Hello,

We sell hobby toys under our own brand and have them made under contract. We need a small ready-to-fly radio-controlled trainer airplane for people who have never flown. It has three channels: throttle, elevator and rudder. We expect to sell 20,000 a year. It is our entry model, so it must be cheap to make. The contract assembler uses ordinary bench staff, so parts should find their own places.

It has to forgive mistakes. Ready to fly it should weigh at most 140 g and glide no faster than 8 m/s. It may span up to 850 mm and be up to 600 mm long. Beginners arrive nose first, so the motor and propeller must not be what hits the ground. Pulling out of a dive at six times its weight must not break the wing, and a landing at four times its weight must not bend anything.

It should take off from a smooth floor or path and steer on the ground. Where the grass is long, customers launch by hand, so the main wheels must come off without tools.

It must use the battery that we already sell: one lithium polymer cell, 3.7 V, 800 mAh, 50 x 26 x 9 mm, 21 g, with an XT30 plug. On that it should fly for ten minutes, drawing about 12 W. The battery is charged outside the airplane and must be changed without tools. We supply the 2.4 GHz transmitter and the charger. The motor must stop if the signal is lost or the cell runs low.

We also sell spares. A parent with a small screwdriver and a spanner should be able to change the wing, tail, propeller and motor at the kitchen table.

Please propose a design and say plainly where it falls short.

Kind regards,
Product manager

# The design

**1. Slow flight sets the wing**

The limit of 140 g is 1.37 N. A 770 mm wing with a 104 mm root chord has about 0.074 m². At 124 g and 7 m/s it needs a lift coefficient of 1.22 / (0.5 × 1.225 × 49 × 0.074) = 0.55, which a flat-bottomed section 10% thick gives easily. A 500 mm wing would save about 11 g, yet would glide at 7 × √(770/500 × 113/124) = 8.3 m/s, so it loses.

With no ailerons, the rudder has to bank the airplane. The panels therefore have 5° of dihedral, and the tips sweep up another 14 mm. The wing sits at 2° to the tailplane, for a 7 m/s glide with the elevator neutral.

**2. Propeller behind the wing, above the boom**

A motor in the nose is simplest, but it hits first. Behind the tail, the motor's 6.6 g would sit about 300 mm further aft and need some 13 g more in the nose, most of the mass margin. I put the drive in a pod on a pylon at the wing's trailing edge. A 36 mm notch in the wing clears it, and the 130 mm propeller passes about 6 mm above the boom.

The price is thrust well above the centre of gravity, which pushes the nose down. Tilting the shaft 5° helps, and the controller mixes in up to 3° of up elevator with throttle.

**3. A small motor, geared down**

The propeller takes about 7 mN·m at 8,400 rpm. A cheap 10 x 20 mm coreless motor gives 2 mN·m at 38,000 rpm, so direct drive fails. Ten teeth driving 45 give 2 × 4.5 × 0.9 = 8 mN·m. The estimated thrust is 0.75 N, 60% of the weight.

The 2 mm shaft runs in two 2 x 5 x 2.5 ball bearings, 18 mm over their outer faces. Their frame is glass-filled PBT, because both outer rings are glued in and the frame must keep the spacer's length in damp and heat. The gear centres are 0.05 mm wider than the pitch circles ask, so that tips stay off roots.

**4. Bead foam body, split down the middle**

Polystyrene foam is as light but cracks on a bad landing. Expanded polypropylene springs back. At 40 g/l, the airframe's 1.1 litres weigh 44 g. There are 18 mm of solid foam ahead of the battery bay.

Two halves meet on the centre plane, so bays, rod passages and pockets are moulded open, and the hard fittings are trapped as the halves close. A 2 x 160 mm carbon rod stiffens the slim boom. Three hollow bays lighten it, because a gram at the tail, 308 mm behind the balance point, takes two grams in the nose.

**5. A spar for the dive**

At 140 g and six times the weight, each panel lifts 4.1 N about 180 mm out, or 0.74 N·m at the root. Two 3 x 2 mm carbon tubes have a section modulus of 2.1 mm³ and see at most 350 MPa; pultruded carbon takes about 1,000 in compression. They meet in a bent steel sleeve of 3.5 mm³, at 210 MPa; hard-drawn 301 yields above 900. Where the tubes end, 253 mm out, the foam carries about 0.1 MPa, roughly half of what crushes it. Three screws hold the wing in anchors whose broad feet are trapped in the foam.

**6. Tail surfaces on tape, moved by two small servos**

A hinge web of the foam itself would be too thin to fill in the mould. Separate surfaces are joined by 0.025 mm film on both faces.

Each servo stalls at 18 mN·m on an 8 mm arm, pushing 2.25 N.

- **Elevator:** a 13.4 mm horn gives 15 mN·m continuous. The film needs an estimated 5, and air at 10 m/s about 61 Pa × 0.0061 m² × 12.5 mm = 5.
- **Rudder:** a 7.5 mm tiller gives 8 mN·m. Film and air need about 7 at 10 m/s, and nearly 8 in the propeller's wash. This is the tighter of the two, and rules out thicker film.

The rods are 0.8 mm wire. Free over their whole length they would buckle at 0.3 N, so passages in the boom leave at most 116 mm free, good for 2.8 N. That is just above the 2.75 N of a stall at full elevator, where the arm's lever is shortest.

**7. One post steers both rudder and tail wheel**

The tail fork's post passes up through the tail and turns the rudder, so ground steering needs no third servo. The main axles are 76 mm ahead of the balance point.

The main gear is one 1.6 mm spring wire. Beginners often land on one wheel, which at four times 140 g takes 5.5 N at a 51 mm lever: 280 N·mm / 0.40 mm³ = 700 MPa, or about 900 MPa on the inside of the bend. Hard spring wire breaks near 1,800 and stays bent from about 1,300, so this one springs back. A 1.2 mm wire would save about 1 g and carry a landing on both wheels, but on one it would see 280 / 0.17 = 1,650 MPa and stay bent. The wire snaps over a barb with a 20° ramp in and 40° out, so a hand can pull it free.

**8. Battery right forward, electronics behind it**

The battery's 21 g, 148 mm ahead of the balance point, hold the tail up. Its rear peels off hook-and-loop tape under a magnetic hatch. The XT30 pair is mated outside the bay and laid on the shelf. Board and servos form one unit on a tray. The motor's leads run down the pylon, and no cable crosses a moving joint.

**Making 20,000 a year**

- Airframe and tyres: moulded foam. Trailing edges are 3 mm thick so that the beads fill them.
- Small fittings, propeller and spur gear: injection moulded, most with draft. ABS serves for most; nylon, acetal, PBT and polypropylene go where wear, stability or bending asks.
- Gear wire, rods, antenna and spar sleeve: bent.
- Propeller shaft and tail axle: cold headed; the shaft is then ground for its bearings.
- Pinion: hobbed brass. Spacer: parted from brass bar.
- Wing patches and horn keeper: die-cut.
- Guide tubes: extruded nylon, cut to length. Control board: FR4.
- Bought: motor, servos, bearings, carbon, magnets, connectors, tape, rod clamps, clips and screws.

**Putting it together**

1. Build the drive, and the tray with board and servos.
2. Put a guide tube in each fuselage half; lay in tray, stiffener, anchors, gear socket and tail seat; glue on the other half over its five pegs.
3. Feed the rods in from the tail. Raise the tail fork onto its rod and clip it.
4. Lower in the drive, plug it in, and close the pod lid.
5. Tape the hinges, screw on the tail, set both surfaces neutral and tighten the rod clamps through the hatch.
6. Glue spar, cover and bushes into the wing, and screw it on.
7. Snap in the main gear; fit propeller, battery and hatch.

For service, the drive is held by two dabs of silicone and lifts out under the pod lid. A flat keys the shaft to the gear, so a hand on the propeller holds it against the spanner.

**Against the brief**

- Mass 140 g: met by calculation, 124 g with the foam at 40 g/l.
- Span 850 mm, length 600 mm: met, 770 and about 541 mm.
- Glide 8 m/s: met by calculation, 7 m/s; to be flown.
- Three channels: met for throttle and elevator. The rudder's full throw in the propeller's wash isn't shown, as by estimate it needs nearly all of the 8 mN·m; it is to be tested, and if it falls short the servo must be stronger and its rod thicker, as the present rod would buckle.
- Ten minutes at 12 W: met by calculation. 0.8 Ah at 3.5 A lasts 13.7 minutes at full throttle, so the cut-off may leave a quarter of the charge unused. The motor's heat, about 3 W inside the pod, is still to be worked out and measured over that time.
- Nose-first arrivals: motor and propeller are out of the way; the foam nose is to be tested.
- Six times weight in a pull-out: met by calculation for the spar; glue joints and the anchors' hold in the foam are to be tested.
- Four times weight on landing: met by calculation for the wire, even if one wheel takes it all. Its socket and foam seat are to be tested, with 5.5 N on one wheel; the tail fork's strength is still to be calculated.
- Take-off and ground steering: to be tested.
- Main wheels off by hand: designed in; the pull is to be tested. So is the hand launch: the propeller passes behind the hand, and the instructions must show a grip clear of it.
- Given battery, changed without tools: met, but each battery needs a piece of loop tape stuck on first.
- Motor stop on lost signal or at 3.1 V: the circuit allows it; the firmware is to be written and tested.
- Spares with screwdriver and spanner: met for wing, tail and propeller. The motor is glued into its frame, so it is changed as a whole drive, which also needs two fresh dabs of silicone. A small tube of it comes with each spare drive. You named only two tools, so this stays open: please say whether silicone will do, or the frame must get a screw instead.
- Parts that find their places: mostly met by pegs, keys and shoulders. Hinge tape and patches need a jig; magnets can go in the wrong way round, and the two servo plugs can be swapped. So the magnets are set with a tool that has a magnet in each end, one end for the fuselage and the other, of opposite pole, for hatch and lid: it picks each magnet up only by the pole that has to face out. Elevator and rudder are tried from a transmitter before each airplane is packed, which shows up swapped plugs.
- Low cost: not costed; moulds, parts and bench time are to be priced before release.

**Trade-offs I accept**

- Balance is at 32% of the root chord with the battery already fully forward, so heavier foam at the tail would need ballast in the nose.
- The elevator twists, and should average about 18° of its 20°.
- The rudder linkage has about 2° of play.
- Unplugging the battery is the only isolation.

design.py (build123d, millimetres) builds the pieces and their assembly, and ends with product, the parts list, where each made piece names the folder of its shop programs. Its other words: bodies: what moves as one, the first standing still; joins: how the copies of a body hold; joints: a tree, each at 0 in the pose drawn; flexible: thin and springy; loops: pins that close a linkage; couples: gears, screws, belts and cables; rolls: how it runs on the floor; cables: drawn only; order: each copy with the way it comes from, and how far; show: about six seconds of the product at work; along: threaded on before the wire is fixed; flexes: a piece that bends as the hinge; yearly: how many are made in a year; spec: the ratings, loads, sizes and flows of such a product; turn: leaves its place by turning; drives: what moves each axis; balances: it walks, flies, swims or balances; tolerances: datums, sizes and fits that matter, by piece. Part 1 of 3:

FILE: design.py
"""A three-channel foam trainer with a geared pusher propeller.

Airframe coordinates: x to port, y aft of the nose tip, z above the lowest point of the belly.
STANCE stands the airframe on its three wheels.
"""

import functools
import math
from bisect import bisect
from itertools import accumulate

from build123d import *


DRAFT = 1
WALL, ROOT_R = 1.2, 0.3  # of the small mouldings
FOAM_DENSITY = 40  # grams a litre of the EPP as moulded
VENT_D, VENT_DEEP = 3.5, 0.25  # marks that the steam vents of the moulds leave on the undersides

# ---- Fuselage. Rows: station, half width, belly, top, height of the widest line, fullness below and above, the belly's share of the width
HULL = [
    (0, 1.5, 22.5, 25.5, 24, 2, 2, 1), (1, 4.5, 20, 28, 24, 2, 2, 1), (3.5, 8, 17, 31, 24, 2, 2, 1), (8, 12, 13.5, 35, 24, 2.1, 2, 1),
    (17, 17, 9.5, 40, 24, 2.3, 2, 0.95), (32, 21.5, 5.5, 46, 25, 2.8, 2.1, 0.88), (58, 26, 2, 56, 26, 3.6, 2.2, 0.8), (94, 28.5, 0, 68, 28, 5, 2.3, 0.75),
    (135, 29, 0, 77, 30, 5.5, 2.6, 0.74), (158, 29, 0, 79, 30, 5.5, 3, 0.74), (185, 27.5, 1, 81, 29, 5.5, 3.3, 0.72), (212, 24, 2, 79, 26, 5.5, 3.2, 0.68),
    (238, 19.5, 3.5, 62, 23, 5.5, 2.4, 0.6), (258, 16, 4.5, 41, 21, 5.5, 2.3, 0.56), (274, 14.5, 5.5, 34, 21, 5.5, 2.4, 0.55), (310, 13, 7.5, 33.5, 22, 5.5, 2.6, 0.55),
    (410, 11, 13, 35.5, 25, 5.5, 2.8, 0.55), (462, 11.5, 16, 36, 27, 5.5, 3, 0.55), (481, 12.5, 17, 39, 29, 5.5, 3, 0.55), (502, 16, 18, 41, 31, 5.5, 3, 0.5),
    (517, 16, 18.5, 41, 31, 5.5, 3, 0.5)]
ROOM = [  # the hollow inside, which leaves walls of 4 to 5
    (18, 13.3, 14.5, 35.5, 24, 2.6, 2.4, 1), (32, 17, 10.5, 41, 25, 2.8, 2.2, 0.9), (58, 21, 7, 51, 26, 3.6, 2.2, 0.8), (94, 23.5, 5, 63, 28, 5, 2.3, 0.75),
    (135, 24, 5, 72, 30, 5, 2.6, 0.74), (158, 24, 5, 74, 30, 5, 3, 0.74), (185, 22.5, 6, 75, 29, 5, 3.2, 0.72), (212, 19, 7, 71, 26, 5, 3, 0.66),
    (236, 14.5, 8.5, 54, 23, 5, 2.4, 0.56), (252, 11.5, 9.5, 38, 21, 5, 2.3, 0.52)]
PYLON = [  # height, half thickness, front, rear, station of the thickest line
    (26, 6, 226, 273, 244), (48, 9, 222, 266, 240), (72, 10, 220, 264, 238), (86, 10.5, 222, 264, 240), (102, 8, 228, 262, 243)]
POD = [(220, 7, 96, 111, 104, 2.1, 2.1), (223, 9.5, 92, 114, 103, 2.2, 2.2), (231, 12.5, 86, 117, 103, 2.3, 2.3), (245, 14.5, 82, 119, 102, 2.5, 2.4),
       (259, 14.5, 82, 119, 102, 2.5, 2.4), (266, 14, 83.5, 118, 102, 2.5, 2.4), (269, 12, 86.5, 115.5, 102, 2.4, 2.3)]
HATCH_FRONT, HATCH_REAR, SILL_LOW, SILL_HIGH, SILL_KNEE, HATCH_GAP = 36, 153, 36, 54, 118, 0.3
HATCH_SOLID, INLET_Y, INLET_W, INLET_L = 128, 102, 12, 16  # the air inlet is also the finger pull, and shows the status lamp
MAGNET_D, MAGNET_H, HATCH_MAGNET, LID_MAGNET = 4, 1.5, (20, 135), (10.3, 244)  # on each side, as (x, y)
KEY_H, KEY_PLAY, KEY_DRAFT = 3.5, 0.15, 3  # keys under hatch and pod lid take the forces along their seats
MAGNET_PAD_X, MAGNET_PAD_L = HATCH_MAGNET[0] - 3.5, 11  # the hatch's rear keys bear on these pads
HATCH_NOSE_KEY = [(10.5, HATCH_FRONT + 1), (14.5, HATCH_FRONT + 1), (15.7, HATCH_FRONT + 6), (10.5, HATCH_FRONT + 6)]  # inside the sill
LID_KEY_X, LID_KEY_W, LID_KEY_L, LID_KEY_Y = 10, 3.2, 5, (236, 253)
SHELF_Z, REST_END, FLOOR_Z, FLOOR_END, DECK_Z = 18, 42, 15, 121, 59  # battery shelf and its smooth front rest, floor over the gear socket, deck under the wing
PEGS = [(11, 24), (75, 9), (222, 66), (250, 64), (334, 20)]  # station and height
PEG_D, PEG_H = 5, 3
STIFFENER_FROM, STIFFENER_SLOPE, STIFFENER_D, STIFFENER_L = (258, 9), 3.1, 2, 160
BOOM_BAYS = [(283, 328, 8), (340, 386, 7), (394, 437, 6.5)]  # keep the tail light; the webs between them carry the guide tubes: front, rear, half width
BOOM_FLOOR, BOOM_ROOF = 4.3, 29  # the bays' floor above the stiffener's axis, and the height of their roof

# ---- Wing, about the underside of its root at the leading edge
WING_Y, WING_Z, CHORD, SPAN, PANEL = 158, 72, 104, 770, 235
DIHEDRAL, TIP_FROM, TIP_SWEEP = 5, 262, 14  # the tips curve up from TIP_FROM on
INCIDENCE = 2  # to the tailplane, so that the airplane glides at 7 m/s with the elevator at neutral
WING_T, NOSE_Z = 10.5, 2.5
EDGE_T = 3
TIP = [  # leading edge x and y, trailing edge x, thickness
    (PANEL, 0, PANEL, WING_T), (261, 2, 261, 10.3), (294, 6.5, 294, 9.6), (328, 14.5, 329, 8.6), (354, 22.5, 357, 7.5),
    (367, 29, 371, 6.5), (376, 39, 380, 5.2), (380, 52, SPAN / 2, 4)]
CAMBER = [(0, 0), (0.015, 0.25), (0.06, 0.54), (0.15, 0.84), (0.3, 1), (0.5, 0.9), (0.75, 0.52), (1, 0)]
CHIN = [(0.115, 0), (0.05, 0.16), (0.012, 0.55)]
NOTCH_W, NOTCH_Y = 36, 61
COVER_L, COVER_W, COVER_T, COVER_R, COVER_Y = 520, 26, 3, 5, 29
SPAR_D, SPAR_BORE, SPAR_L, SPAR_GAP = 3, 2, 250, 3
JOINER_D, JOINER_WALL, JOINER_LEG, JOINER_R = 3.9, 0.4, 35, 25  # a sleeve round both spar tubes
WING_VENTS = [(257, 55), (276, 34), (276, 77), (298, 57), (315, 40), (315, 77), (332, 31), (332, 64), (332, 95), (350, 53), (353, 85), (367, 46), (374, 72)]
PATCH_W, PATCH_L, PATCH_T, PATCH_R, PATCH_CORNER, PATCH_Y, PATCH_X = 55, 80, 0.1, 6.5, 0.5, 13, (89, 204)
FRONT_SCREW_X, FRONT_SCREW_Y, REAR_SCREW_Y = 12, 10, 53
BUSH_D, BUSH_H, BUSH_FLANGE, BUSH_BORE = 4.8, 6, 7.5, 2.4
ANCHOR_H, ANCHOR_BOSS, ANCHOR_FOOT, WING_PILOT = 9, 4.8, 9, 1.7
SLOPE = math.tan(math.radians(DIHEDRAL))

# ---- Tail
TAIL_Y, TAIL_Z, TAIL_T, HINGE_Y, HINGE_GAP, HINGE_BEVEL = 467.5, 36, 4, 515, 0.4, 1.5
TAIL_HALF, TAIL_KNEE, TAIL_TIP_Y, ELEVATOR_HALF, ELEVATOR_ROOT, ELEVATOR_TIP = 121, 50, 494, 122, 26.5, 22.5
TAIL_TOP, EDGE_R = TAIL_Z + TAIL_T, 1.7
PIVOT_Y, RUDDER_POSE = 510, 7
FIN_H, FIN_ROOT, FIN_TIP, FIN_TOE, RUDDER_ROOT, RUDDER_TIP, RUDDER_BEVEL = 94, 47, 18, 74, 30, 20, 0.8
TAPE_W, TAPE_T, TAPE_WRAP = 16, 0.025, 5
UNDER_TAPE_X, UNDER_TAPE_L = 17, 100  # on each side of the boom
TAIL_VENTS = [(19, 476), (50, 482), (84, 488), (28, 504), (62, 504), (92, 504), (111, 502)]
ELEVATOR_VENTS, ELEVATOR_VENT_Y, ELEVATOR_FLAT = (33, 66, 111), 15, 8
TAIL_SCREW_X, TAIL_SCREW_Y, TAIL_PEG_Y, TAIL_BOSS, TAIL_PILOT = 6, 494, 478, 3.8, 1.3
TAIL_SCREWS = [(TAIL_SCREW_X, TAIL_SCREW_Y), (-TAIL_SCREW_X, TAIL_SCREW_Y)]
SEAT_FRONT, SEAT_REAR, SEAT_HALF, SEAT_DEEP, BRACKET_D = 473, 505, 11.5, 6, 6.4
FIN_RIB_H = 3.5  # the fin is glued between two ribs
KEEL_T, FOOT_Z, FOOT_T = 1.6, 29, 1  # the tail seat's keel lies in the seam
SEAT_FEET = [(481, 491, 4.5), (497, 504, 7)]  # on the keel, trapped under the foam: front, rear, half width
POST_D, POST_PLAY, POST_FLATS, POST_TOP, POST_SHOULDER, POST_GROOVE = 3.5, 0.1, 2.2, 50.5, 28.6, 2.3
SOCKET_Z, SOCKET_D, SOCKET_L, SOCKET_TIGHT = 44.5, 6.2, 11, 0.06
FORK_GAP, FORK_TOP, TRAIL, TAIL_AXLE_Z, TAIL_AXLE_D = 8.4, 17.4, 9, 2.5, 1.5
TAIL_WHEEL_D, TAIL_WHEEL_W, TAIL_RIM_D = 23, 7.5, 11
HORN_X, HORN_W, HORN_L = 7.5, 3.8, 5.5  # the tiller is as long as HORN_X
HORN_PEG_Y, HORN_PEG_D, HORN_SQUEEZE, KEEPER_W, KEEPER_T, KEEPER_R, KEEPER_HOLE = 2 + HORN_L / 2, 3.4, 0.4, 9, 1, 2, 1.6

# ---- Main gear
GEAR_Y, GEAR_FACE_W, GEAR_FACE_L, GEAR_FLAT, GEAR_FACE_Z, GEAR_EDGE_Z = 116, 40, 27, 29, -0.5, 3.8
GEAR_WIRE, GEAR_BEND, SLOT_W = 1.6, 2.6, 1.8  # the wire carries a landing on one wheel
LOOP_HALF, LOOP_Z, SLOT_TOP, CATCH_W, BARB, BARB_Z = 8.5, 10, 11, 6, 0.6, 9.12
BARB_IN, BARB_OUT = 20, 40  # degrees to the wire's way
TRACK, AXLE_Z, CAMBER_ANGLE, WHEEL_D, WHEEL_W, RIM_D, TYRE_R = 120, -35, 8, 31, 10.5, 17, 4.8
HUB_IN, HUB_OUT, RETAINER_L = 6, 4.5, 4

# ---- Drive, about the propeller shaft at the frame's rear face
DRIVE_Y, DRIVE_Z = 260, 104
THRUST_ANGLE = 5  # pod and shaft point down toward the nose, which brings the thrust line nearer to the centre of gravity
MODULE, PINION_TEETH, GEAR_TEETH, SHIFT, BACKLASH = 0.4, 10, 45, 0.25, 0.05
MESH_ROOM = 0.05  # keeps the tips off the roots wherever motor and bearings set in their glue, and when the acetal is warm
CENTRES = MODULE * (PINION_TEETH + GEAR_TEETH) / 2 + MESH_ROOM
PINION_D, PINION_L, PINION_BORE, PINION_Z = MODULE * (PINION_TEETH + 2 + 2 * SHIFT), 4, 1, 0.6
MOTOR_D, MOTOR_L, MOTOR_SHAFT, MOTOR_SLEEVE = 10, 20, 1, 12
KNURL_D = MOTOR_SHAFT + 0.012  # the mean diameter of a straight knurl whose crests of 1.15 cut into the pinion
BEARING_BORE, BEARING_D, BEARING_W, BEARING_SEAT, TUBE_L = 2, 5, 2.5, 5.06, 18  # MR52
SHAFT_D, SHAFT_L, SHAFT_HEAD, SHAFT_HEAD_H, SHAFT_THREAD = 2, 39, 3.2, 0.9, 5
SHAFT_FLAT, SHAFT_FLAT_FROM, GEAR_PLAY = 0.7, TUBE_L + 0.5, 0.04  # a flat, so far from the axis, keys the shaft to the spur gear
SPACER_D, SPACER_BORE, SPACER_L = 3, 2.1, TUBE_L - 2 * BEARING_W
GEAR_Z, GEAR_W, GEAR_HUB, DOG_D, DOG_FLATS, DOG_H = 1.2, 2.5, 6.4, 5, 3.8, 2.3
GATE_ROOM = 0.6  # the propeller's pocket clears the stub of the gate on the dog's end
PROP_Z, PROP_HUB_D, PROP_HUB_L, PROP_D, PROP_PITCH, PROP_POSE = 10.5, 8, 7, 130, 70, 40
BLADE = [(2.8, 6, 2), (10, 7.5, 1.8), (20, 12, 1.6), (30, 14.5, 1.4), (40, 14, 1.3), (50, 12, 1.1), (59, 9, 1), (PROP_D / 2, 4.5, 0.9)]  # radius, chord, thickness
BLADE_EDGE, BLADE_STEEPEST = 0.8, 48

# ---- Control unit and linkage
TRAY_Y, TRAY_Z, TRAY_L, TRAY_W, TRAY_T, RAIL_X = 85, 20, 72, 44, 1, 19
BOARD_Y, BOARD_W, BOARD_L, BOARD_T, BOARD_R, BOARD_LIFT, BOARD_HOLE = TRAY_Y + 19, 30, 36, 0.8, 2, 3, 1.7
BOARD_SCREWS = [(-12, 15), (12, 15), (0, -15)]
MOTOR_SOCKET, SERVO_SOCKETS, ANTENNA_PAD = (-9.5, 0.4), [(3.6, 15.2), (-3.6, 15.2)], (12.5, -15)
BATTERY_PADS, BATTERY_PAD_PITCH, BATTERY_PAD_HOLE = (-9.5, -14.5), 4.6, 1.15  # the battery socket's flying lead is soldered in here
XT30_W, XT30_T, XT30_PITCH, XT30_SHROUD, XT30_NOSE, XT30_GRIP, XT30_CUP = 10.2, 5.2, 5, 9.5, 6, 4.5, 3  # Amass XT30U
ANTENNA_D, ANTENNA_L, ANTENNA_RISE, ANTENNA_BEND = 0.5, 31, 7, 1.5  # a quarter wave at 2.4 GHz
NANO_FIT, PICOBLADE = (5.9, 3.5, 9.6, 2.5, 2), (5.5, 3.2, 4.2, 1.25, 3)  # Molex 105309 and 53047: length, width, height, pitch, pins
NANO_FIT_PEG, NANO_FIT_GRIP = 1.34, 6  # its polarising peg lies so far ahead of the pins; its plug stands so high above it
SERVO_X, ELEVATOR_SERVO_Y = 11, TRAY_Y + 59.5
RUDDER_SERVO_Y = ELEVATOR_SERVO_Y - (HINGE_Y - PIVOT_Y)  # so that both rods are alike
SERVO_W, SERVO_L, SERVO_BELOW, SERVO_ABOVE, SERVO_TOWER, SERVO_LUG, SPLINE_TOP, SPLINE_D = 8, 16, 11.5, 3.5, 5.5, 1.9, 7.8, 3
SERVO_HOLES, SMALL_BOSS, SMALL_PILOT = (SERVO_W / 2 + SERVO_LUG, SERVO_W / 2 - SERVO_L - SERVO_LUG), 3.2, 1.1
LEAD_NOTCH, LEAD_Y = 4, -8  # a servo's lead leaves its inboard side so far from the output
ARM_R, ARM_END, ARM_HUB, ARM_PLAY = 8, 2.2, 2, 0.05
CLAMP_D, CLAMP_BELOW, CLAMP_ABOVE, CLAMP_PIN, CLAMP_GROOVE, CLAMP_BORE, CLAMP_THREAD, CLAMP_SCREW_L = 4, 1.25, 2.75, 2, 1.5, 1, 2, 3  # about the rod's axis
ROD_D, ROD_HOLE, ROD_BEND, ROD_SPARE, ROD_KEEPER_D, ROD_KEEPER_L = 0.8, 0.9, 1.6, 5, 2.4, 1.6
ROD_Z, CLAMP_Z = 26.6, TRAY_Z + SPLINE_TOP - ARM_HUB + WALL + 0.05 + CLAMP_BELOW  # the rods' height at the tail and at the servos
ROD_STEP = ROD_BEND + WALL / 2  # from a rod's axis to the middle of horn or tiller
TILLER_Z, ROD_LEG = ROD_Z - ROD_STEP, ROD_STEP + WALL / 2 + 0.1 + ROD_KEEPER_L
ROD_L = HINGE_Y - ELEVATOR_SERVO_Y + ROD_SPARE
GUIDE_Y, GUIDE_L, GUIDE_D, GUIDE_WALL = 275, 170, 2.6, 0.3
GUIDE_LINES = [  # the middle of the elevator rod's and the rudder rod's sway, both drawn to port
    (Vector(SERVO_X - ARM_R + 0.7, ELEVATOR_SERVO_Y, CLAMP_Z), Vector(HORN_X - ROD_STEP, HINGE_Y, ROD_Z + 0.35)),
    (Vector(SERVO_X - ARM_R + 0.4, RUDDER_SERVO_Y, CLAMP_Z), Vector(HORN_X - 0.3, PIVOT_Y, ROD_Z))]
CELL_L, CELL_W, CELL_H, CELL_Y = 50, 26, 9, 44  # the battery lies right forward
PAD_W, PAD_L, PAD_T, PAD_Y = 16, 22, 1.5, 58  # hook-and-loop tape only under its rear, where the hatch is open above it
CONNECTOR_Y = 77.5  # the mated battery connector is laid on the shelf, clear of the battery


# ======================================================================== shared shapes

def eased(rows, count):
    """Rows at even steps, on curves through the given ones that never overshoot them."""
    steps = [math.hypot(b[0] - a[0], max(abs(v - u) for u, v in zip(a[1:4], b[1:4]))) for a, b in zip(rows, rows[1:])]
    rates = [[(v - u) / h for u, v in zip(a, b)] for a, b, h in zip(rows, rows[1:], steps)]
    slopes = [rates[0], *([2 * p * q / (p + q) if p * q > 0 else 0 for p, q in zip(a, b)] for a, b in zip(rates, rates[1:])), rates[-1]]
    out = []
    for i in range(count):
        s, k = i * sum(steps) / (count - 1), 0
        while k < len(steps) - 1 and s > steps[k]:
            s, k = s - steps[k], k + 1
        t, h = s / steps[k], steps[k]
        out.append([(1 + 2 * t) * (1 - t) ** 2 * a + t * (1 - t) ** 2 * h * p + t * t * (3 - 2 * t) * b + t * t * (t - 1) * h * q
                    for a, b, p, q in zip(rows[k], rows[k + 1], slopes[k], slopes[k + 1])])
    return out


def half_section(y, half, low, high, mid, full_low, full_high, keel=1):
    """The port half of a rounded section that narrows to its belly, with draft at the seam, and 0.5 past it."""
    past, slope = 0.5, math.tan(math.radians(2 * DRAFT))

    def quarter(rise, full, share):
        lean, fine = math.copysign(slope * half, rise), []
        for k in range(101):
            out, up = math.sin(k * math.pi / 200) ** (2 / full), abs(math.cos(k * math.pi / 200)) ** (2 / full)
            fine.append(Vector((half + past) * out * (1 - (1 - share) * up * up) - past, y, mid + (rise - lean * out) * up))
        run = [0, *accumulate((b - a).length for a, b in zip(fine, fine[1:]))]
        spots = [(bisect(run, s := run[-1] * k / 7) - 1, s) for k in range(7)]
        return [fine[i] + (fine[i + 1] - fine[i]) * ((s - run[i]) / (run[i + 1] - run[i])) for i, s in spots]

    points = [*quarter(low - mid, full_low, keel), Vector(half, y, mid), *quarter(high - mid, full_high, 1)[::-1]]
    ends = [Vector(1, 0, slope) * (points[1] - points[0]).length, Vector(-1, 0, slope) * (points[-1] - points[-2]).length]
    return Wire([Edge.make_spline(points, ends, parameters=list(range(len(points))), scale=False), Edge.make_line(points[-1], points[0])])


def half_body(rows, count):
    """A smooth half body through rows, on the port side of the seam."""
    return Solid.make_loft([half_section(*row) for row in eased(rows, count)]).split(Plane.YZ)


def from_seam(outline, depth, radius=0, draft=DRAFT):
    """A prism from the seam to port, on an outline of (y, z); with a negative draft it widens outward."""
    with BuildPart() as prism:
        with BuildSketch(Plane.YZ.offset(-1)) as side:
            Polygon(*outline, align=None)
            if radius:
                fillet(side.vertices(), radius)
        extrude(amount=depth + 1, taper=draft)
    return prism.part


def oblong(y0, y1, z0, z1):
    return [(y0, z0), (y1, z0), (y1, z1), (y0, z1)]


def turned(profile):
    """A body of revolution about z, from a profile of (radius, z)."""
    with BuildPart() as body:
        with BuildSketch(Plane.XZ):
            Polygon(*profile, align=None)
        revolve(axis=Axis.Z)
    return body.part


def boss(d, z0, z1, draft=DRAFT):
    """A round boss of diameter d at z0, which narrows toward z1."""
    return turned([(0, z0), (d / 2, z0), (d / 2 - abs(z1 - z0) * math.tan(math.radians(draft)), z1), (0, z1)])


def bore(d, z0, z1, lead=0):
    """A plain hole from its mouth at z0 to z1, with a lead-in chamfer."""
    mouth = [(d / 2 + lead, z0), (d / 2, z0 + math.copysign(lead, z1 - z0))] if lead else [(d / 2, z0)]
    return turned([(0, z0), *mouth, (d / 2, z1), (0, z1)])


def roots(part, z):
    """The inside corners where bosses and ribs stand on the flat face at height z."""
    faces = part.faces().filter_by(Plane.XY).filter_by(lambda face: abs(face.center().Z - z) < 0.01)
    return [edge for face in faces for wire in face.inner_wires() for edge in wire.edges()]


def bent_wire(corners, d, radius, wall=0):
    with BuildPart() as wire:
        with BuildLine() as path:
            FilletPolyline(*corners, radius=radius)
        with BuildSketch(Plane(path.line @ 0, z_dir=path.line % 0)):
            Circle(d / 2)
            if wall:
                Circle(d / 2 - wall, mode=Mode.SUBTRACT)
        sweep()
    return wire.part


def vent_mark():
    """A shallow dimple in a face at z = 0 that looks down."""
    with BuildPart() as mark:
        with BuildSketch(Plane.XZ):
            Polygon((0, -1), (VENT_D / 2 + 1, -1), (VENT_D / 2 - VENT_DEEP, VENT_DEEP), (0, VENT_DEEP), align=None)
        revolve(axis=Axis.Z)
    return mark.part


def key(outline, top):
    """Hangs under a lid's face at that height, and narrows to find its seat."""
    with BuildPart() as lug:
        with BuildSketch(Plane.XY.offset(top)) as plan:
            Polygon(*outline, align=None)
            fillet(plan.vertices(), 1)
        extrude(amount=-KEY_H, taper=KEY_DRAFT)
    return lug.part


def tube(d, wall, length):
    with BuildPart() as part:
        with BuildSketch():
            Circle(d / 2)
            Circle(d / 2 - wall, mode=Mode.SUBTRACT)
        extrude(amount=length)
    return part.part


def gear_outline(teeth, shift):
    """Involute teeth of 20 degrees, the first on +x."""
    pressure, pitch = math.radians(20), MODULE * teeth / 2
    base, tip, root = pitch * math.cos(pressure), pitch + MODULE * (1 + shift), pitch - MODULE * (1.25 - shift)
    involute = lambda a: math.tan(a) - a
    thick = MODULE * (math.pi / 2 + 2 * shift * math.tan(pressure)) - BACKLASH
    half = lambda r: thick / 2 / pitch + involute(pressure) - involute(math.acos(min(base / r, 1)))
    polar = lambda r, a: Vector(r * math.cos(a), r * math.sin(a))
    edges, step = [], 2 * math.pi / teeth
    for k in range(teeth):
        up, down = ([polar(r, k * step + side * half(r)) for r in (root, (root + tip) / 2, tip)] for side in (-1, 1))
        edges += [Edge.make_three_point_arc(*up), Edge.make_line(up[-1], down[-1]), Edge.make_three_point_arc(*down[::-1]),
                  Edge.make_line(down[0], polar(root, (k + 1) * step - half(root)))]
    return Face(Wire(edges))


def spline_outline(d, teeth=12):
    """The serration of a micro servo's output."""
    return Face(Wire.make_polygon([Vector(d / 2 - 0.25 * (k % 2), 0).rotate(Axis.Z, k * 180 / teeth) for k in range(2 * teeth)]))


# ======================================================================== fuselage

DRIVE = Pos(0, DRIVE_Y, DRIVE_Z) * Rot(-90, 0, 0)  # z aft along the shaft, y down to the motor
POD_TILT = Pos(0, DRIVE_Y, DRIVE_Z) * Rot(THRUST_ANGLE, 0, 0) * Pos(0, -DRIVE_Y, -DRIVE_Z)  # the pod and all in it are drawn level
WING_TILT = Pos(0, WING_Y + REAR_SCREW_Y, WING_Z) * Rot(-INCIDENCE, 0, 0) * Pos(0, -WING_Y - REAR_SCREW_Y, -WING_Z)  # likewise the wing and its anchors
STIFFENER = Pos(0, *STIFFENER_FROM) * Rot(STIFFENER_SLOPE - 90, 0, 0)


def guide_at(line, y):
    start, end = line
    return start + (end - start) * ((y - start.Y) / (end.Y - start.Y))


@functools.cache
def hull():
    return half_body(HULL, 64)


@functools.cache
def room():
    return half_body(ROOM, 20)


@functools.cache
def pod():
    return half_body(POD, 14)


def lid_cut():
    """The pod is split at the propeller shaft, so that the drive lifts out."""
    return from_seam(oblong(POD[0][0] - 5, POD[-1][0] + 5, DRIVE_Z, DRIVE_Z + 25), 20, draft=0)


def magnet_seat(spot, top):
    """A rebate from the seam, in a face that looks up."""
    x, y = spot
    return from_seam(oblong(y - MAGNET_D / 2 - 0.1, y + MAGNET_D / 2 + 0.1, top - MAGNET_H, top + 1), x + MAGNET_D / 2 + 0.1, draft=0)


def magnet_pockets(spot, underside):
    """One on each side, in a face that looks down."""
    return [bore(MAGNET_D + 0.2, underside - 1, underside + MAGNET_H).moved(Pos(side * spot[0], spot[1])) for side in (1, -1)]


@functools.cache
def drive_room():
    """Motor room, groove for the frame's plate, air inlet and gear room."""
    sleeve_r, tip_r = MOTOR_D / 2 + WALL + 0.1, MODULE * (GEAR_TEETH / 2 + 1) + 1.1
    with BuildPart() as hollow:
        add(from_seam(oblong(DRIVE_Y - 27, DRIVE_Y - 0.5, DRIVE_Z - CENTRES - sleeve_r - 0.15, DRIVE_Z + BEARING_D / 2 + WALL + 0.4), sleeve_r + 0.2))
        add(from_seam(oblong(DRIVE_Y - WALL - 0.2, DRIVE_Y + 0.2, DRIVE_Z - CENTRES - sleeve_r - 1.4, DRIVE_Z + 8.2), 8.2, draft=0.5))
        add(turned([(0, -42), (4.2, -42), (3.8, -36), (3.8, -0.3), (tip_r, 0), (tip_r, 5.3), (5, 5.6), (5, 12), (0, 12)]).moved(DRIVE))
        add(from_seam(oblong(DRIVE_Y - 0.5, DRIVE_Y + 5.8, DRIVE_Z - CENTRES - 3.8, DRIVE_Z - 5), 3.8))
    return hollow.part


def hatch_cut(gap=0):
    front, rear = HATCH_FRONT + gap, HATCH_REAR - gap
    return from_seam([(front, SILL_LOW), (HATCH_FRONT + 6, SILL_LOW), (SILL_KNEE, SILL_HIGH), (rear, SILL_HIGH), (rear + 1, 95), (front - 1, 95)], 35, draft=-DRAFT)


def gear_face(lift):
    """The port half of the gear socket's face as (x, z), lifted by so much."""
    return [(-1, GEAR_FACE_Z + lift), (GEAR_FLAT / 2, GEAR_FACE_Z + lift), (GEAR_FACE_W / 2, GEAR_EDGE_Z + lift)]


@functools.cache
def fuselage_skin():
    """The outside of the port half."""
    with BuildPart() as skin:
        add(hull())
        add(hatch_cut(), mode=Mode.SUBTRACT)
        # seat of the tailplane, and the raked end of the boom
        add(from_seam([(TAIL_Y - 0.3, TAIL_Z), (HINGE_Y - 1, TAIL_Z), (HINGE_Y - 1, ROD_Z - 4), (PIVOT_Y - 5, 16), (PIVOT_Y - 5, 10), (530, 10), (530, 50), (TAIL_Y - 0.3, 50)],
                      20, draft=-0.3), mode=Mode.SUBTRACT)
        # recess for the gear socket
        with BuildSketch(Plane.XZ.offset(-GEAR_Y)):
            Polygon(*gear_face(WALL), (GEAR_FACE_W / 2 + 6, GEAR_EDGE_Z + WALL), (GEAR_FACE_W / 2 + 6, -5), (-1, -5), align=None)
        extrude(amount=GEAR_FACE_L / 2 + 0.1, both=True, mode=Mode.SUBTRACT)
        add(half_body([(z, half, -rear, -front, -mid, 2, 2.2) for z, half, front, rear, mid in PYLON], 8).rotate(Axis.X, 90))
        add(pod().moved(POD_TILT))
        add(lid_cut().moved(POD_TILT), mode=Mode.SUBTRACT)
    return skin.part


@functools.cache
def fuselage_hollows():
    """All that is moulded into the port half from the seam."""
    with BuildPart() as bays:
        add(room())
        rest = SHELF_Z + PAD_T - 0.1
        lands = [[(10, 0), (FLOOR_END + 6, 0), (FLOOR_END, FLOOR_Z), (TRAY_Y - 2, FLOOR_Z), (TRAY_Y - 5, SHELF_Z), (REST_END + 3, SHELF_Z), (REST_END, rest), (10, rest)],  # battery shelf and floor
                 oblong(HATCH_REAR - 3, 260, DECK_Z, 90)]  # deck
        for land in lands:
            add(from_seam(land, 30, draft=-DRAFT), mode=Mode.SUBTRACT)
        with BuildSketch(Plane.YZ.offset(RAIL_X)):  # rail for the tray
            Polygon(*oblong(TRAY_Y - 4, TRAY_Y + TRAY_L + 4, -1, TRAY_Z + 4), align=None)
        extrude(amount=10, taper=-5, mode=Mode.SUBTRACT)
        with BuildSketch(Plane.YZ.offset(MAGNET_PAD_X)):  # pad under the hatch's magnet
            Polygon(*oblong(HATCH_MAGNET[1] - MAGNET_PAD_L / 2, HATCH_MAGNET[1] + MAGNET_PAD_L / 2, SILL_HIGH - 6, SILL_HIGH + 3), align=None)
        extrude(amount=10, taper=-5, mode=Mode.SUBTRACT)
    with BuildPart() as seat:  # the wing's saddle
        rise = lambda y: (REAR_SCREW_Y - y) * math.tan(math.radians(INCIDENCE))
        for x in (-1, 32):
            lift, lean = WING_Z + x * SLOPE, (x - 32) * math.tan(math.radians(DRAFT)) / 2
            front, rear = WING_Y + lean, WING_Y + NOTCH_Y + 0.4 - lean
            with BuildSketch(Plane.YZ.offset(x)):
                Polygon((front, 92), (front, lift + rise(0) + NOSE_Z - 1), (WING_Y + 4, lift + rise(4)), (rear, lift + rise(rear - WING_Y)), (rear, 92), align=None)
        loft(ruled=True)
    with BuildPart() as anchors:
        for y, half, top in ((FRONT_SCREW_Y, FRONT_SCREW_X, FRONT_SCREW_X * SLOPE), (REAR_SCREW_Y, 0, 0)):
            foot = WING_Z + top - ANCHOR_H
            add(from_seam(oblong(WING_Y + y - ANCHOR_BOSS / 2 - 0.3, WING_Y + y + ANCHOR_BOSS / 2 + 0.3, foot + 0.5, WING_Z + 5), half + ANCHOR_BOSS / 2 + 0.1))
            add(from_seam(oblong(WING_Y + y - ANCHOR_FOOT / 2 - 0.3, WING_Y + y + ANCHOR_FOOT / 2 + 0.3, foot - 0.2, foot + WALL + 0.2), max(half, 5) + ANCHOR_FOOT / 2 + 0.1, draft=0.5))
    with BuildPart() as in_pod:  # the drive's room, a gill beside the motor, and seats for the lid's magnet and keys
        add([drive_room(), magnet_seat(LID_MAGNET, DRIVE_Z)])
        add(from_seam(oblong(DRIVE_Y - 13, DRIVE_Y - 5, DRIVE_Z - CENTRES - 3, DRIVE_Z - CENTRES + 3), 16, 2))
        for y in LID_KEY_Y:
            add(from_seam(oblong(y - LID_KEY_L / 2 - 2 * KEY_PLAY, y + LID_KEY_L / 2 + 2 * KEY_PLAY, DRIVE_Z - KEY_H - 0.5, DRIVE_Z + 1), LID_KEY_X + KEY_PLAY))
    with BuildPart() as hollows:
        add([bays.part, seat.part, anchors.part.moved(WING_TILT), in_pod.part.moved(POD_TILT)])
        add(from_seam(oblong(TRAY_Y - 0.3, TRAY_Y + TRAY_L + 0.3, TRAY_Z - TRAY_T - 0.25, TRAY_Z + 0.25), TRAY_W / 2 + 0.05, draft=0.5))
        add(from_seam(oblong(WING_Y + 19, WING_Y + REAR_SCREW_Y - 9, DECK_Z - 4, WING_Z + 8), 13, 3))  # hand hole under the wing
        add(from_seam(oblong(GEAR_Y - SLOT_W / 2 - WALL - 0.4, GEAR_Y + SLOT_W / 2 + WALL + 0.4, -3, SLOT_TOP + 0.4), LOOP_HALF + 3))
        add(magnet_seat(HATCH_MAGNET, SILL_HIGH))
        add(bore(STIFFENER_D + 0.1, -0.5, STIFFENER_L + 0.5).moved(STIFFENER))
        for front, rear, half in BOOM_BAYS:
            floor = lambda y: STIFFENER_FROM[1] + (y - STIFFENER_FROM[0]) * math.tan(math.radians(STIFFENER_SLOPE)) + BOOM_FLOOR
            add(from_seam([(front, floor(front)), (rear, floor(rear)), (rear, BOOM_ROOF), (front, BOOM_ROOF)], half, 2))
        add(from_seam(oblong(DRIVE_Y - 31, DRIVE_Y - 23, 45, DRIVE_Z - CENTRES + 2), 3.6))  # a shaft down the pylon passes the motor's plug
        # tail: the seat's bed, pockets for its keel, bosses and feet, and room for the rods' ends and the post
        with BuildSketch(Plane.XY.offset(TAIL_Z - WALL)):
            Polygon(*seat_outline(0.1), (-1, SEAT_REAR + 0.1), (-1, SEAT_FRONT - 0.1), align=None)
        extrude(amount=WALL + 2)
        add(from_seam(oblong(TAIL_PEG_Y, PIVOT_Y, ROD_Z + 0.2, TAIL_Z + 0.5), KEEL_T / 2 + 0.1))
        for y, half, reach in ((TAIL_PEG_Y, 2.5, 2.4), (TAIL_SCREW_Y, 2.3, TAIL_SCREW_X + TAIL_BOSS / 2 + 0.2)):
            add(from_seam(oblong(y - half, y + half, ROD_Z, TAIL_Z + 1), reach))
        for front, rear, half in SEAT_FEET:
            add(from_seam(oblong(front - 1, rear + 1.2, ROD_Z + 0.4, FOOT_Z + FOOT_T + 0.15), half + 0.1))
        add(from_seam(oblong(SEAT_REAR - 0.2, 520, ROD_Z - 2.3, TAIL_Z + 1.8), HORN_X - ROD_STEP + ROD_LEG + 0.5))
        add(from_seam(oblong(PIVOT_Y - 3.3, 518, 12, ROD_Z), 3))
    return hollows.part


def rod_groove(line):
    """From the bay to the tail. Its wider part holds the guide tube between two shoulders, and flares to the seam."""
    with BuildPart() as groove:
        for r, ends in ((GUIDE_D / 2 - GUIDE_WALL, (ROOM[-1][0] - 4, SEAT_REAR + 1)), (GUIDE_D / 2 + 0.03, (GUIDE_Y - 0.3, GUIDE_Y + GUIDE_L + 0.3))):
            for y in ends:
                x, _, z = guide_at(line, y)
                with BuildSketch(Plane.XZ.offset(-y)):
                    with BuildLine():
                        Polyline((x, z + r), (-1, z + r + 0.25), (-1, z - r - 0.25), (x, z - r))
                        ThreePointArc((x, z - r), (x + r, z), (x, z + r))
                    make_face()
            loft(ruled=True)
    return groove.part


def pegs(play):
    """Locating pegs, which stand on the seam toward starboard."""
    return [boss(PEG_D + 2 * play, 0, -PEG_H - 3 * play, 10).moved(Pos(0, y, z) * Rot(0, 90, 0)) for y, z in PEGS]


@functools.cache
def fuselage_half():
    with BuildPart() as half:
        add(fuselage_skin())
        add(fuselage_hollows(), mode=Mode.SUBTRACT)
    return half.part


def make_port_fuselage():
    with BuildPart() as half:
        add(fuselage_half())
        add(rod_groove(GUIDE_LINES[0]), mode=Mode.SUBTRACT)
        add(pegs(0))
    return half.part


def tiller_window():
    """Room for the tiller's swing, open below where the fork goes in; drawn to port, like the other hollows."""
    front, floor, mouth = SEAT_REAR - 0.1, ROD_Z - ROD_LEG - 0.4, PIVOT_Y - 2.2
    return from_seam([(mouth, 11), (517, 11), (517, ROD_Z - 1), (front, ROD_Z - 1), (front, floor), (mouth, floor)], HORN_X + 1.8)


def make_starboard_fuselage():
    with BuildPart() as half:
        add(fuselage_half())
        add([rod_groove(GUIDE_LINES[1]), tiller_window()], mode=Mode.SUBTRACT)
        mirror(about=Plane.YZ, mode=Mode.REPLACE)
        add(pegs(0.05), mode=Mode.SUBTRACT)
    return half.part


def hatch_hollow():
    """The port half of the room under the canopy."""
    with BuildPart() as hollow:
        add(room())
        add(from_seam([(HATCH_FRONT + 7, 30), (HATCH_SOLID, 30), (HATCH_SOLID - 2, 90), (HATCH_FRONT + 9, 90)], 30, draft=0), mode=Mode.INTERSECT)
    return hollow.part


def hatch_tongue():
    with BuildPart() as tongue:
        with BuildSketch(Plane.XY.offset(SILL_LOW)):
            with Locations((0, HATCH_FRONT - 0.5)):
                RectangleRounded(9, 10, 2)
        extrude(amount=3.2, taper=3)
    return tongue.part


def hatch_keys():
    """The port pair: one inside the sill at the front, one beside the magnet's pad."""
    x, y, half = MAGNET_PAD_X - KEY_PLAY, HATCH_MAGNET[1], MAGNET_PAD_L / 2
    return [key(HATCH_NOSE_KEY, SILL_LOW + 0.2), key(oblong(x - 4, x, y - half, y + half), SILL_HIGH + 0.2)]


def hatch_inlet():
    with BuildPart() as inlet:
        for lift, draft in ((0, 0.4), (22, 0)):
            with BuildSketch(Plane.XY.offset(SILL_HIGH + lift)):
                with Locations((0, INLET_Y)):
                    RectangleRounded(INLET_W + 2 * draft, INLET_L + 2 * draft, 4 + draft)
        loft(ruled=True)
    return inlet.part


def make_hatch():
    with BuildPart() as hatch:
        add(hull())
        add(hatch_cut(HATCH_GAP), mode=Mode.INTERSECT)
        add(hatch_hollow(), mode=Mode.SUBTRACT)
        add(hatch_keys())
        mirror(about=Plane.YZ)
        add(hatch_tongue())
        add([hatch_inlet(), *magnet_pockets(HATCH_MAGNET, SILL_HIGH)], mode=Mode.SUBTRACT)
    return hatch.part


def lid_keys():
    """The port pair."""
    return [key(oblong(LID_KEY_X - LID_KEY_W, LID_KEY_X, y - LID_KEY_L / 2, y + LID_KEY_L / 2), DRIVE_Z) for y in LID_KEY_Y]


def make_pod_lid():
    """Four keys locate it, and two pairs of magnets hold it down."""
    with BuildPart() as lid:
        add(pod())
        add(lid_cut(), mode=Mode.INTERSECT)
        add(drive_room(), mode=Mode.SUBTRACT)
        add(lid_keys())
        mirror(about=Plane.YZ)
        add(magnet_pockets(LID_MAGNET, DRIVE_Z), mode=Mode.SUBTRACT)
    return lid.part


# ======================================================================== wing

def wing_rise(x):
    """Height of the wing's underside, x out from the middle."""
    return abs(x) * SLOPE + TIP_SWEEP * (max(abs(x) - TIP_FROM, 0) / (SPAN / 2 - TIP_FROM)) ** 2


def aerofoil(x_front, y_front, x_rear, thick):
    front, rear = Vector(x_front, y_front, wing_rise(x_front)), Vector(x_rear, CHORD - 1, wing_rise(x_rear))
    at = lambda u, height: front + (rear - front) * u + Vector(0, 0, height)
    nose = NOSE_Z + (EDGE_T / 2 - NOSE_Z) * y_front / CHORD
    points = [at(u, nose * f) for u, f in CHIN] + [at(u, nose + (EDGE_T - nose) * u + (thick - nose) * f) for u, f in CAMBER]
    steps = [0, 0.075, 0.125, 0.16, 0.2, 0.26, 0.36, 0.5, 0.68, 0.9, 1.12]
    curve = Edge.make_spline(points, [front - rear, points[-1] - points[-2]], parameters=steps)
    edge = Edge.make_spline([points[-1], at(1, EDGE_T / 2) + (rear - front).normalized(), rear], parameters=[0, 0.5, 1])
    return Wire([curve, edge, Edge.make_line(rear, points[0])])


def vee_band(low, high):
    """What lies between two heights above the inner wing's underside."""
    with BuildPart() as band:
        with BuildSketch(Plane.XZ):
            x = COVER_L / 2 + 5
            Polygon((0, low), (x, x * SLOPE + low), (x, x * SLOPE + high), (0, high), (-x, x * SLOPE + high), (-x, x * SLOPE + low), align=None)
        extrude(amount=-CHORD)
    return band.part


def wing_strip(length, width, radius, low, high):
    with BuildPart() as strip:
        with BuildSketch(Plane.XY.offset(-5)):
            with Locations((0, COVER_Y)):
                RectangleRounded(length, width, radius)
        extrude(amount=45)
        add(vee_band(low, high), mode=Mode.INTERSECT)
    return strip.part


WING_SCREWS = [(FRONT_SCREW_X, FRONT_SCREW_Y), (-FRONT_SCREW_X, FRONT_SCREW_Y), (0, REAR_SCREW_Y)]
SPAR_Z = COVER_T + JOINER_D / 2 + 0.05


@functools.cache
def wing_skin():
    with BuildPart() as wing:
        loft([Face(aerofoil(x, 0, x, WING_T)) for x in (0, PANEL)], ruled=True)
        loft([Face(aerofoil(*row)) for row in eased(TIP, 16)])
        mirror(about=Plane.YZ)
        with BuildSketch(Plane.XY.offset(-2)):  # notch round the pylon
            with Locations((0, NOTCH_Y + CHORD / 2)):
                RectangleRounded(NOTCH_W, CHORD, 3)
        extrude(amount=20, mode=Mode.SUBTRACT)
        hole, well = BUSH_D / 2 + 0.05, BUSH_FLANGE / 2 + 0.1
        with Locations(*[(x, y, wing_rise(x)) for x, y in WING_SCREWS]):  # seats of the bushes
            add(turned([(0, -2), (hole, -2), (hole, BUSH_H - WALL), (well, BUSH_H - WALL), (well + 0.4, BUSH_H + 8), (0, BUSH_H + 8)]), mode=Mode.SUBTRACT)
        lean = lambda x: math.degrees(math.atan(wing_rise(x + 0.5) - wing_rise(x - 0.5)))
        with Locations(*[Pos(x, y, wing_rise(x)) * Rot(0, -lean(x), 0) for x, y in both_sides(WING_VENTS)]):
            add(vent_mark(), mode=Mode.SUBTRACT)
    return wing.part


def wing_hollows():
    """The recess for the spar cover, and above it the channels of spar and joiner."""
    return [wing_strip(COVER_L + 0.6, COVER_W + 0.6, COVER_R + 0.3, -1, COVER_T), wing_strip(2 * (SPAR_L + SPAR_GAP + 1), SPAR_D + 0.1, 1, 1, SPAR_Z + SPAR_D / 2 + 0.05),
            wing_strip(2 * (JOINER_LEG + 1), JOINER_D + 0.1, 1, 2, SPAR_Z + JOINER_D / 2 + 0.15)]


def make_wing():
    with BuildPart() as wing:
        add(wing_skin())
        for hollow in wing_hollows():
            add(hollow, mode=Mode.SUBTRACT)
    return wing.part


def make_spar_cover():
    return wing_strip(COVER_L, COVER_W, COVER_R, 0, COVER_T)


JOINER_PATH = [(-JOINER_LEG, 0, JOINER_LEG * SLOPE), (0, 0, 0), (JOINER_LEG, 0, JOINER_LEG * SLOPE)]


def make_spar_joiner():
    """Hard-drawn tube, as strong in bending as the carbon tubes that are glued into it."""
    return bent_wire(JOINER_PATH, JOINER_D, JOINER_R, JOINER_WALL)


def make_wing_patch():
    with BuildPart() as patch:
        with BuildSketch() as film:
            Rectangle(PATCH_W, PATCH_L, align=(Align.CENTER, Align.MIN))
            fillet(film.vertices().group_by(Axis.Y)[0], PATCH_R)
            fillet(film.vertices().group_by(Axis.Y)[-1], PATCH_CORNER)
        extrude(amount=PATCH_T)
    return patch.part


def make_wing_bush():
    with BuildPart() as bush:
        add([boss(BUSH_D, BUSH_H - WALL, 0), bore(BUSH_FLANGE, BUSH_H - WALL, BUSH_H)])
        add(bore(BUSH_BORE, BUSH_H, 0, 0.2), mode=Mode.SUBTRACT)
    return bush.part


def anchor(spots, half):
    """Screw bosses and a web on a foot that is trapped in the deck."""
    with BuildPart() as part:
        with BuildSketch():
            RectangleRounded(2 * half + ANCHOR_FOOT, ANCHOR_FOOT, 2)
        extrude(amount=WALL)
        if len(spots) > 1:
            with BuildSketch(Plane.XY.offset(WALL)):
                Rectangle(2 * half, WALL)
            extrude(amount=ANCHOR_H - WALL - 2, taper=DRAFT)
        with Locations(*[(x, 0) for x in spots]):
            add(boss(ANCHOR_BOSS, WALL, ANCHOR_H))
            add(bore(WING_PILOT, ANCHOR_H, 0, 0.3), mode=Mode.SUBTRACT)
    return part.part


def make_front_anchor():
    return anchor([-FRONT_SCREW_X, FRONT_SCREW_X], FRONT_SCREW_X)


def make_rear_anchor():
    return anchor([0], 5)


# ======================================================================== tail

def seat_outline(play=0):
    """The port edge of the tail seat and the fin foot, as (x, y)."""
    return [(4.5 + play, SEAT_FRONT - play), (SEAT_HALF + play, TAIL_SCREW_Y + 4), (SEAT_HALF + play, SEAT_REAR + play)]


def both_sides(points):
    return [*points, *[(-x, y) for x, y in points[::-1]]]


def make_tailplane():
    """About the hinge line, which lies in the top face."""
    front = TAIL_Y - HINGE_Y
    with BuildPart() as plane:
        with BuildSketch() as plan:
            Polygon(*both_sides([(TAIL_KNEE, front), (TAIL_HALF, TAIL_TIP_Y - HINGE_Y), (TAIL_HALF, 0)]), align=None)
            fillet(plan.vertices().group_by(Axis.Y)[0], 150)
            fillet(plan.vertices().filter_by(lambda v: abs(v.X) > TAIL_HALF - 0.1 and v.Y < -1), 14)
        extrude(amount=-TAIL_T)
        fillet(plane.edges().filter_by(Plane.XY).filter_by(lambda e: e.center().Y < -1), EDGE_R)
        with BuildSketch(Plane.YZ):  # its half of the hinge groove
            Polygon((1, 1), (-HINGE_GAP / 2, 1), (-HINGE_GAP / 2, -0.5), (-HINGE_GAP / 2 - HINGE_BEVEL, -TAIL_T), (-HINGE_GAP / 2 - HINGE_BEVEL, -TAIL_T - 1), (1, -TAIL_T - 1), align=None)
        extrude(amount=TAIL_HALF + 1, both=True, mode=Mode.SUBTRACT)
        with BuildSketch():  # holes for the fin foot, notch for the rudder post and its clip
            with Locations(*[(x, y - HINGE_Y) for x, y in [*TAIL_SCREWS, (0, TAIL_PEG_Y)]]):
                Circle(TAIL_BOSS / 2 + 0.1)
            SlotCenterPoint((0, 0), (0, PIVOT_Y - HINGE_Y), 7.4)
        extrude(amount=-TAIL_T, mode=Mode.SUBTRACT)
        with Locations(*[(x, y - HINGE_Y, -TAIL_T) for x, y in both_sides(TAIL_VENTS)]):
            add(vent_mark(), mode=Mode.SUBTRACT)
    return plane.part


def make_elevator():
    """About the hinge line, which lies in the top face."""
    with BuildPart() as flap:
        with BuildSketch(Plane.YZ):
            Polygon((HINGE_GAP / 2, 0), (HINGE_GAP / 2, -0.5), (HINGE_GAP / 2 + HINGE_BEVEL, -TAIL_T), (ELEVATOR_FLAT, -TAIL_T), (ELEVATOR_ROOT + 1, -EDGE_T), (ELEVATOR_ROOT + 1, 0), align=None)
        extrude(amount=ELEVATOR_HALF + 1, both=True)
        with BuildSketch(Plane.XY.offset(1)) as plan:
            with BuildLine():
                Polyline((-ELEVATOR_HALF, ELEVATOR_TIP), (-TAIL_HALF, 0), (TAIL_HALF, 0), (ELEVATOR_HALF, ELEVATOR_TIP))
                Bezier((ELEVATOR_HALF, ELEVATOR_TIP), (0, 2 * ELEVATOR_ROOT - ELEVATOR_TIP), (-ELEVATOR_HALF, ELEVATOR_TIP))
            make_face()
            fillet(plan.vertices().group_by(Axis.Y)[-1], 1.5)
        extrude(amount=-TAIL_T - 2, mode=Mode.INTERSECT)
        fillet(flap.edges().filter_by(lambda e: e.center().Y > ELEVATOR_ROOT - 1), 1.2)
        with Locations((HORN_X, HORN_PEG_Y, 0)):  # for the horn's peg
            add(bore(HORN_PEG_D + 0.2, 0, -TAIL_T), mode=Mode.SUBTRACT)
        underside = (TAIL_T - EDGE_T) * (ELEVATOR_VENT_Y - ELEVATOR_FLAT) / (ELEVATOR_ROOT + 1 - ELEVATOR_FLAT) - TAIL_T
        with Locations(*[(side * x, ELEVATOR_VENT_Y, underside) for x in ELEVATOR_VENTS for side in (1, -1)]):
            add(vent_mark(), mode=Mode.SUBTRACT)
    return flap.part

def rudder_bevel(way):
    """The hinge edge in plan, as (x, y): way is -1 for the fin, 1 for the rudder."""
    return [(0.3, way * HINGE_GAP / 2), (TAIL_T / 2, way * (HINGE_GAP / 2 + RUDDER_BEVEL))]


POST_ROOM = POST_TOP - TAIL_TOP + 1  # fin and rudder are cut away to this height round the post


def make_fin():
    """About the rudder's axis, on the tailplane's top face."""
    step, keel = TAIL_Y - PIVOT_Y - 0.5, 0.3 - TAIL_T
    with BuildPart() as fin:
        with BuildSketch(Plane.YZ) as side:
            Polygon((-FIN_TOE, keel), (step, keel), (step, WALL), (SEAT_REAR - PIVOT_Y, WALL), (SEAT_REAR - PIVOT_Y, POST_ROOM), (0, POST_ROOM),
                    (0, FIN_H), (-FIN_TIP, FIN_H), (-FIN_ROOT, 12), (-FIN_TOE - 5, keel), align=None)
            fillet(side.vertices().group_by(Axis.Y)[-1].sort_by(Axis.X)[0], 14)
            fillet(side.vertices().filter_by(lambda v: abs(v.X + FIN_ROOT) < 0.1), 40)
            fillet(side.vertices().sort_by(Axis.X)[0], 1.9)
        extrude(amount=TAIL_T / 2, both=True)
        fillet(fin.edges().filter_by(Plane.YZ).filter_by(lambda e: e.center().Z > FIN_H - 1 or e.center().Y < step - 1 or (e.center().Z > POST_ROOM + 1 and e.center().Y < -1)), 1.5)
        with BuildSketch(Plane.XY.offset(-TAIL_T)):
            Polygon(*both_sides([*rudder_bevel(-1), (TAIL_T, rudder_bevel(-1)[1][1]), (TAIL_T, -2 * FIN_TOE)]), align=None)
        extrude(amount=FIN_H + 2 * TAIL_T, mode=Mode.INTERSECT)
    return fin.part


def make_rudder():
    """About its axis, on the tailplane's top face. Its foot rises aft to clear the elevator."""
    foot, heel = SOCKET_Z - TAIL_TOP, SOCKET_D / 2 + 0.1
    with BuildPart() as flap:
        with BuildSketch():
            Polygon(*both_sides([*rudder_bevel(1), (TAIL_T / 2, SOCKET_L), (EDGE_T / 2, RUDDER_ROOT + 1)]), align=None)
        extrude(amount=FIN_H + 1)
        with BuildSketch(Plane.YZ) as side:
            Polygon((0, POST_ROOM), (heel, POST_ROOM), (heel, foot), (SOCKET_L, foot), (RUDDER_ROOT, foot + 8), (RUDDER_TIP, FIN_H), (0, FIN_H), align=None)
            fillet(side.vertices().filter_by(lambda v: v.X > RUDDER_TIP - 1), 5)
        extrude(amount=TAIL_T, both=True, mode=Mode.INTERSECT)
        fillet(flap.edges().filter_by(lambda e: e.center().Z > POST_ROOM + 1 and e.center().Y > 2 and abs(e.center().X) > 1 and abs(e.center().Y - SOCKET_L) > 0.01), 1.2)
    return flap.part


def make_fin_foot():
    """Carries the fin, and clamps the tailplane; its sleeves take the screws' force."""
    with BuildPart() as foot:
        with BuildSketch() as plate:
            Polygon(*both_sides(seat_outline()), align=None)
            fillet(plate.vertices(), 2)
        extrude(amount=WALL)
        with BuildSketch(Plane.XY.offset(WALL)):
            with Locations(*[(side * (TAIL_T + WALL) / 2, (SEAT_FRONT + SEAT_REAR) / 2) for side in (1, -1)]):
                Rectangle(WALL, SEAT_REAR - SEAT_FRONT - 2)
        extrude(amount=FIN_RIB_H, taper=DRAFT)
        fillet(roots(foot, WALL), ROOT_R)
        with Locations((0, TAIL_PEG_Y)):
            add([boss(TAIL_BOSS - 0.8, 0, -TAIL_T), boss(2, -TAIL_T, -TAIL_T - 2.5, 3)])
        with Locations(*TAIL_SCREWS):
            add(boss(TAIL_BOSS, 0, -TAIL_T))
        fillet(roots(foot, 0), ROOT_R)
        with Locations(*both_sides([(3.5, TAIL_PEG_Y + 7), (SEAT_HALF - 3, SEAT_REAR - 4)])):  # pips that bite into the foam, and take up its tolerance
            add(boss(2.4, 0, -1, 30))
        with Locations(*TAIL_SCREWS):
            add(bore(1.9, WALL, -TAIL_T), mode=Mode.SUBTRACT)
        with BuildSketch():  # lightening slot under the fin
            SlotCenterPoint((0, (TAIL_PEG_Y + SEAT_REAR) / 2), (0, SEAT_REAR - 5), TAIL_T - 1)
        extrude(amount=WALL, mode=Mode.SUBTRACT)
    return foot.part


def seat_windows():
    """Through the tail seat's plate, down to the middle of its feet: the mould forms the feet's top faces through them."""
    with BuildPart() as windows:
        with BuildSketch(Plane.XY.offset(FOOT_Z + FOOT_T / 2 - TAIL_Z)):
            for front, rear, half in SEAT_FEET:
                Polygon(*oblong(KEEL_T / 2 - 0.15, half + 0.15, front - 0.15, rear + 0.15), align=None)
        extrude(amount=TAIL_Z - FOOT_Z, taper=-DRAFT)
        mirror(about=Plane.YZ)
    return windows.part


def post_bush():
    """The post's bearing in the tail seat, closest at its foot, beside the tiller."""
    heel, r = POST_SHOULDER + 0.1 - TAIL_Z, (POST_D + POST_PLAY) / 2
    return turned([(0, heel), (r + 0.2, heel), (r, heel + 0.2), (r - heel * math.tan(math.radians(0.55)), 0), (0, 0)]).moved(Pos(0, PIVOT_Y))


def make_tail_seat():
    """Screw bosses for the tail, the bracket in which the tail fork turns, and a keel with feet in the boom. The top face is z = 0."""
    heel = POST_SHOULDER + 0.1 - TAIL_Z
    with BuildPart() as seat:
        with BuildSketch() as plate:
            Polygon(*both_sides(seat_outline()), align=None)
            fillet(plate.vertices(), 2)
            Polygon(*both_sides([(SEAT_HALF - 2.5, SEAT_REAR), (2.4, PIVOT_Y + 2.5)]), align=None)
            with Locations((0, PIVOT_Y)):
                Circle(BRACKET_D / 2 + 0.4)
        extrude(amount=-WALL)
        with BuildSketch(Plane.XY.offset(-WALL)):
            with Locations((0, (TAIL_PEG_Y + PIVOT_Y) / 2)):
                Rectangle(KEEL_T, PIVOT_Y - TAIL_PEG_Y)
        extrude(amount=FOOT_Z + WALL - TAIL_Z, taper=DRAFT)
        add([boss(BRACKET_D, -WALL, heel).moved(Pos(0, PIVOT_Y)), boss(4.4, -WALL, -3 - WALL).moved(Pos(0, TAIL_PEG_Y))])
        with Locations(*TAIL_SCREWS):
            add(boss(TAIL_BOSS, -WALL, -SEAT_DEEP))
        fillet(roots(seat, -WALL), ROOT_R)
        add(seat_windows(), mode=Mode.SUBTRACT)
        with BuildSketch(Plane.XY.offset(FOOT_Z - TAIL_Z)):
            for front, rear, half in SEAT_FEET:
                Polygon(*oblong(-half, half, front, rear), align=None)
        extrude(amount=FOOT_T)
        add([post_bush(), boss(2.15, 0, -3, 2).moved(Pos(0, TAIL_PEG_Y))], mode=Mode.SUBTRACT)
        with Locations(*TAIL_SCREWS):
            add(bore(TAIL_PILOT, 0, -SEAT_DEEP, 0.25), mode=Mode.SUBTRACT)
    return seat.part


def fork_gap():
    with BuildPart() as gap:
        with BuildSketch(Plane.XZ) as section:
            Polygon(*both_sides([(FORK_GAP / 2 + (TAIL_AXLE_Z - z) * math.tan(math.radians(0.7)), z) for z in (-20, FORK_TOP - 2)]), align=None)
            fillet(section.vertices().group_by(Axis.Y)[-1], 1)
        extrude(amount=15, both=True)
    return gap.part


def make_tail_fork():
    """Fork, tiller and rudder post in one, about the steering axis."""
    half, crown = FORK_GAP / 2 + WALL, FORK_TOP - 2
    with BuildPart() as fork:
        with BuildSketch(Plane.YZ) as side:
            Polygon((-3, FORK_TOP), (-3, crown - 1), (TRAIL - 1.8, TAIL_AXLE_Z - 1.4), (TRAIL + 2, TAIL_AXLE_Z + 1.1), (3, FORK_TOP), align=None)
            with Locations((TRAIL, TAIL_AXLE_Z)):
                Circle(2.5)
        extrude(amount=half, both=True)
        add(fork_gap(), mode=Mode.SUBTRACT)
        fillet(fork.faces().sort_by(Axis.Z)[-1].edges().filter_by(Axis.Y), 1.5)
        groove = TAIL_Z + 0.1
        add(turned([(0, FORK_TOP), (2, FORK_TOP), (2, ROD_Z), (2.4, ROD_Z + 1), (2.4, POST_SHOULDER), (POST_D / 2, POST_SHOULDER), (POST_D / 2, groove), (POST_GROOVE / 2, groove), (POST_GROOVE / 2, groove + 0.75),
                    (POST_D / 2, groove + 0.75), (POST_D / 2, POST_TOP - 0.4), (POST_D / 2 - 0.4, POST_TOP), (0, POST_TOP)]))
        with Locations(*[(side * (POST_FLATS / 2 + 1), 0, SOCKET_Z - 0.5) for side in (1, -1)]):  # flats that turn the rudder
            Box(2, 4, 10, align=(Align.CENTER, Align.CENTER, Align.MIN), mode=Mode.SUBTRACT)
        with BuildSketch(Plane.XY.offset(TILLER_Z)):  # tiller
            Polygon((0, -1.8), (0, 1.8), (-HORN_X, 1.5), (-HORN_X, -1.5), align=None)
            with Locations((-HORN_X, 0)):
                Circle(1.5)
                Circle(ROD_HOLE / 2, mode=Mode.SUBTRACT)
        extrude(amount=WALL / 2, both=True)
        add(bore(TAIL_AXLE_D + 0.1, -half, half).moved(Pos(0, TRAIL, TAIL_AXLE_Z) * Rot(0, 90, 0)), mode=Mode.SUBTRACT)
    return fork.part


def make_rudder_socket():
    """Glued on the rudder's foot; it is pushed tight onto the flats of the post, and has no play there."""
    with BuildPart() as socket:
        with BuildSketch():
            Circle(SOCKET_D / 2)
            Polygon(*both_sides([(SOCKET_D / 2, 0), (TAIL_T / 2 + WALL, SOCKET_D / 2 - 0.8), (TAIL_T / 2 + WALL, SOCKET_L), (TAIL_T / 2, SOCKET_L), (TAIL_T / 2, SOCKET_D / 2)]), align=None)
        extrude(amount=POST_TOP - SOCKET_Z)
        with BuildSketch():
            Circle((POST_D - SOCKET_TIGHT) / 2)
            Rectangle(POST_FLATS - SOCKET_TIGHT, 4, mode=Mode.INTERSECT)
        extrude(amount=POST_TOP - SOCKET_Z, mode=Mode.SUBTRACT)
        chamfer(socket.faces().sort_by(Axis.Z)[0].inner_wires()[0].edges(), 0.3)
    return socket.part


HORN_TOP = TAIL_TOP + TAPE_T - ROD_Z


def horn_pilot():
    return bore(SMALL_PILOT, HORN_TOP, HORN_TOP - 4.6, 0.2).moved(Pos(0, HORN_PEG_Y))
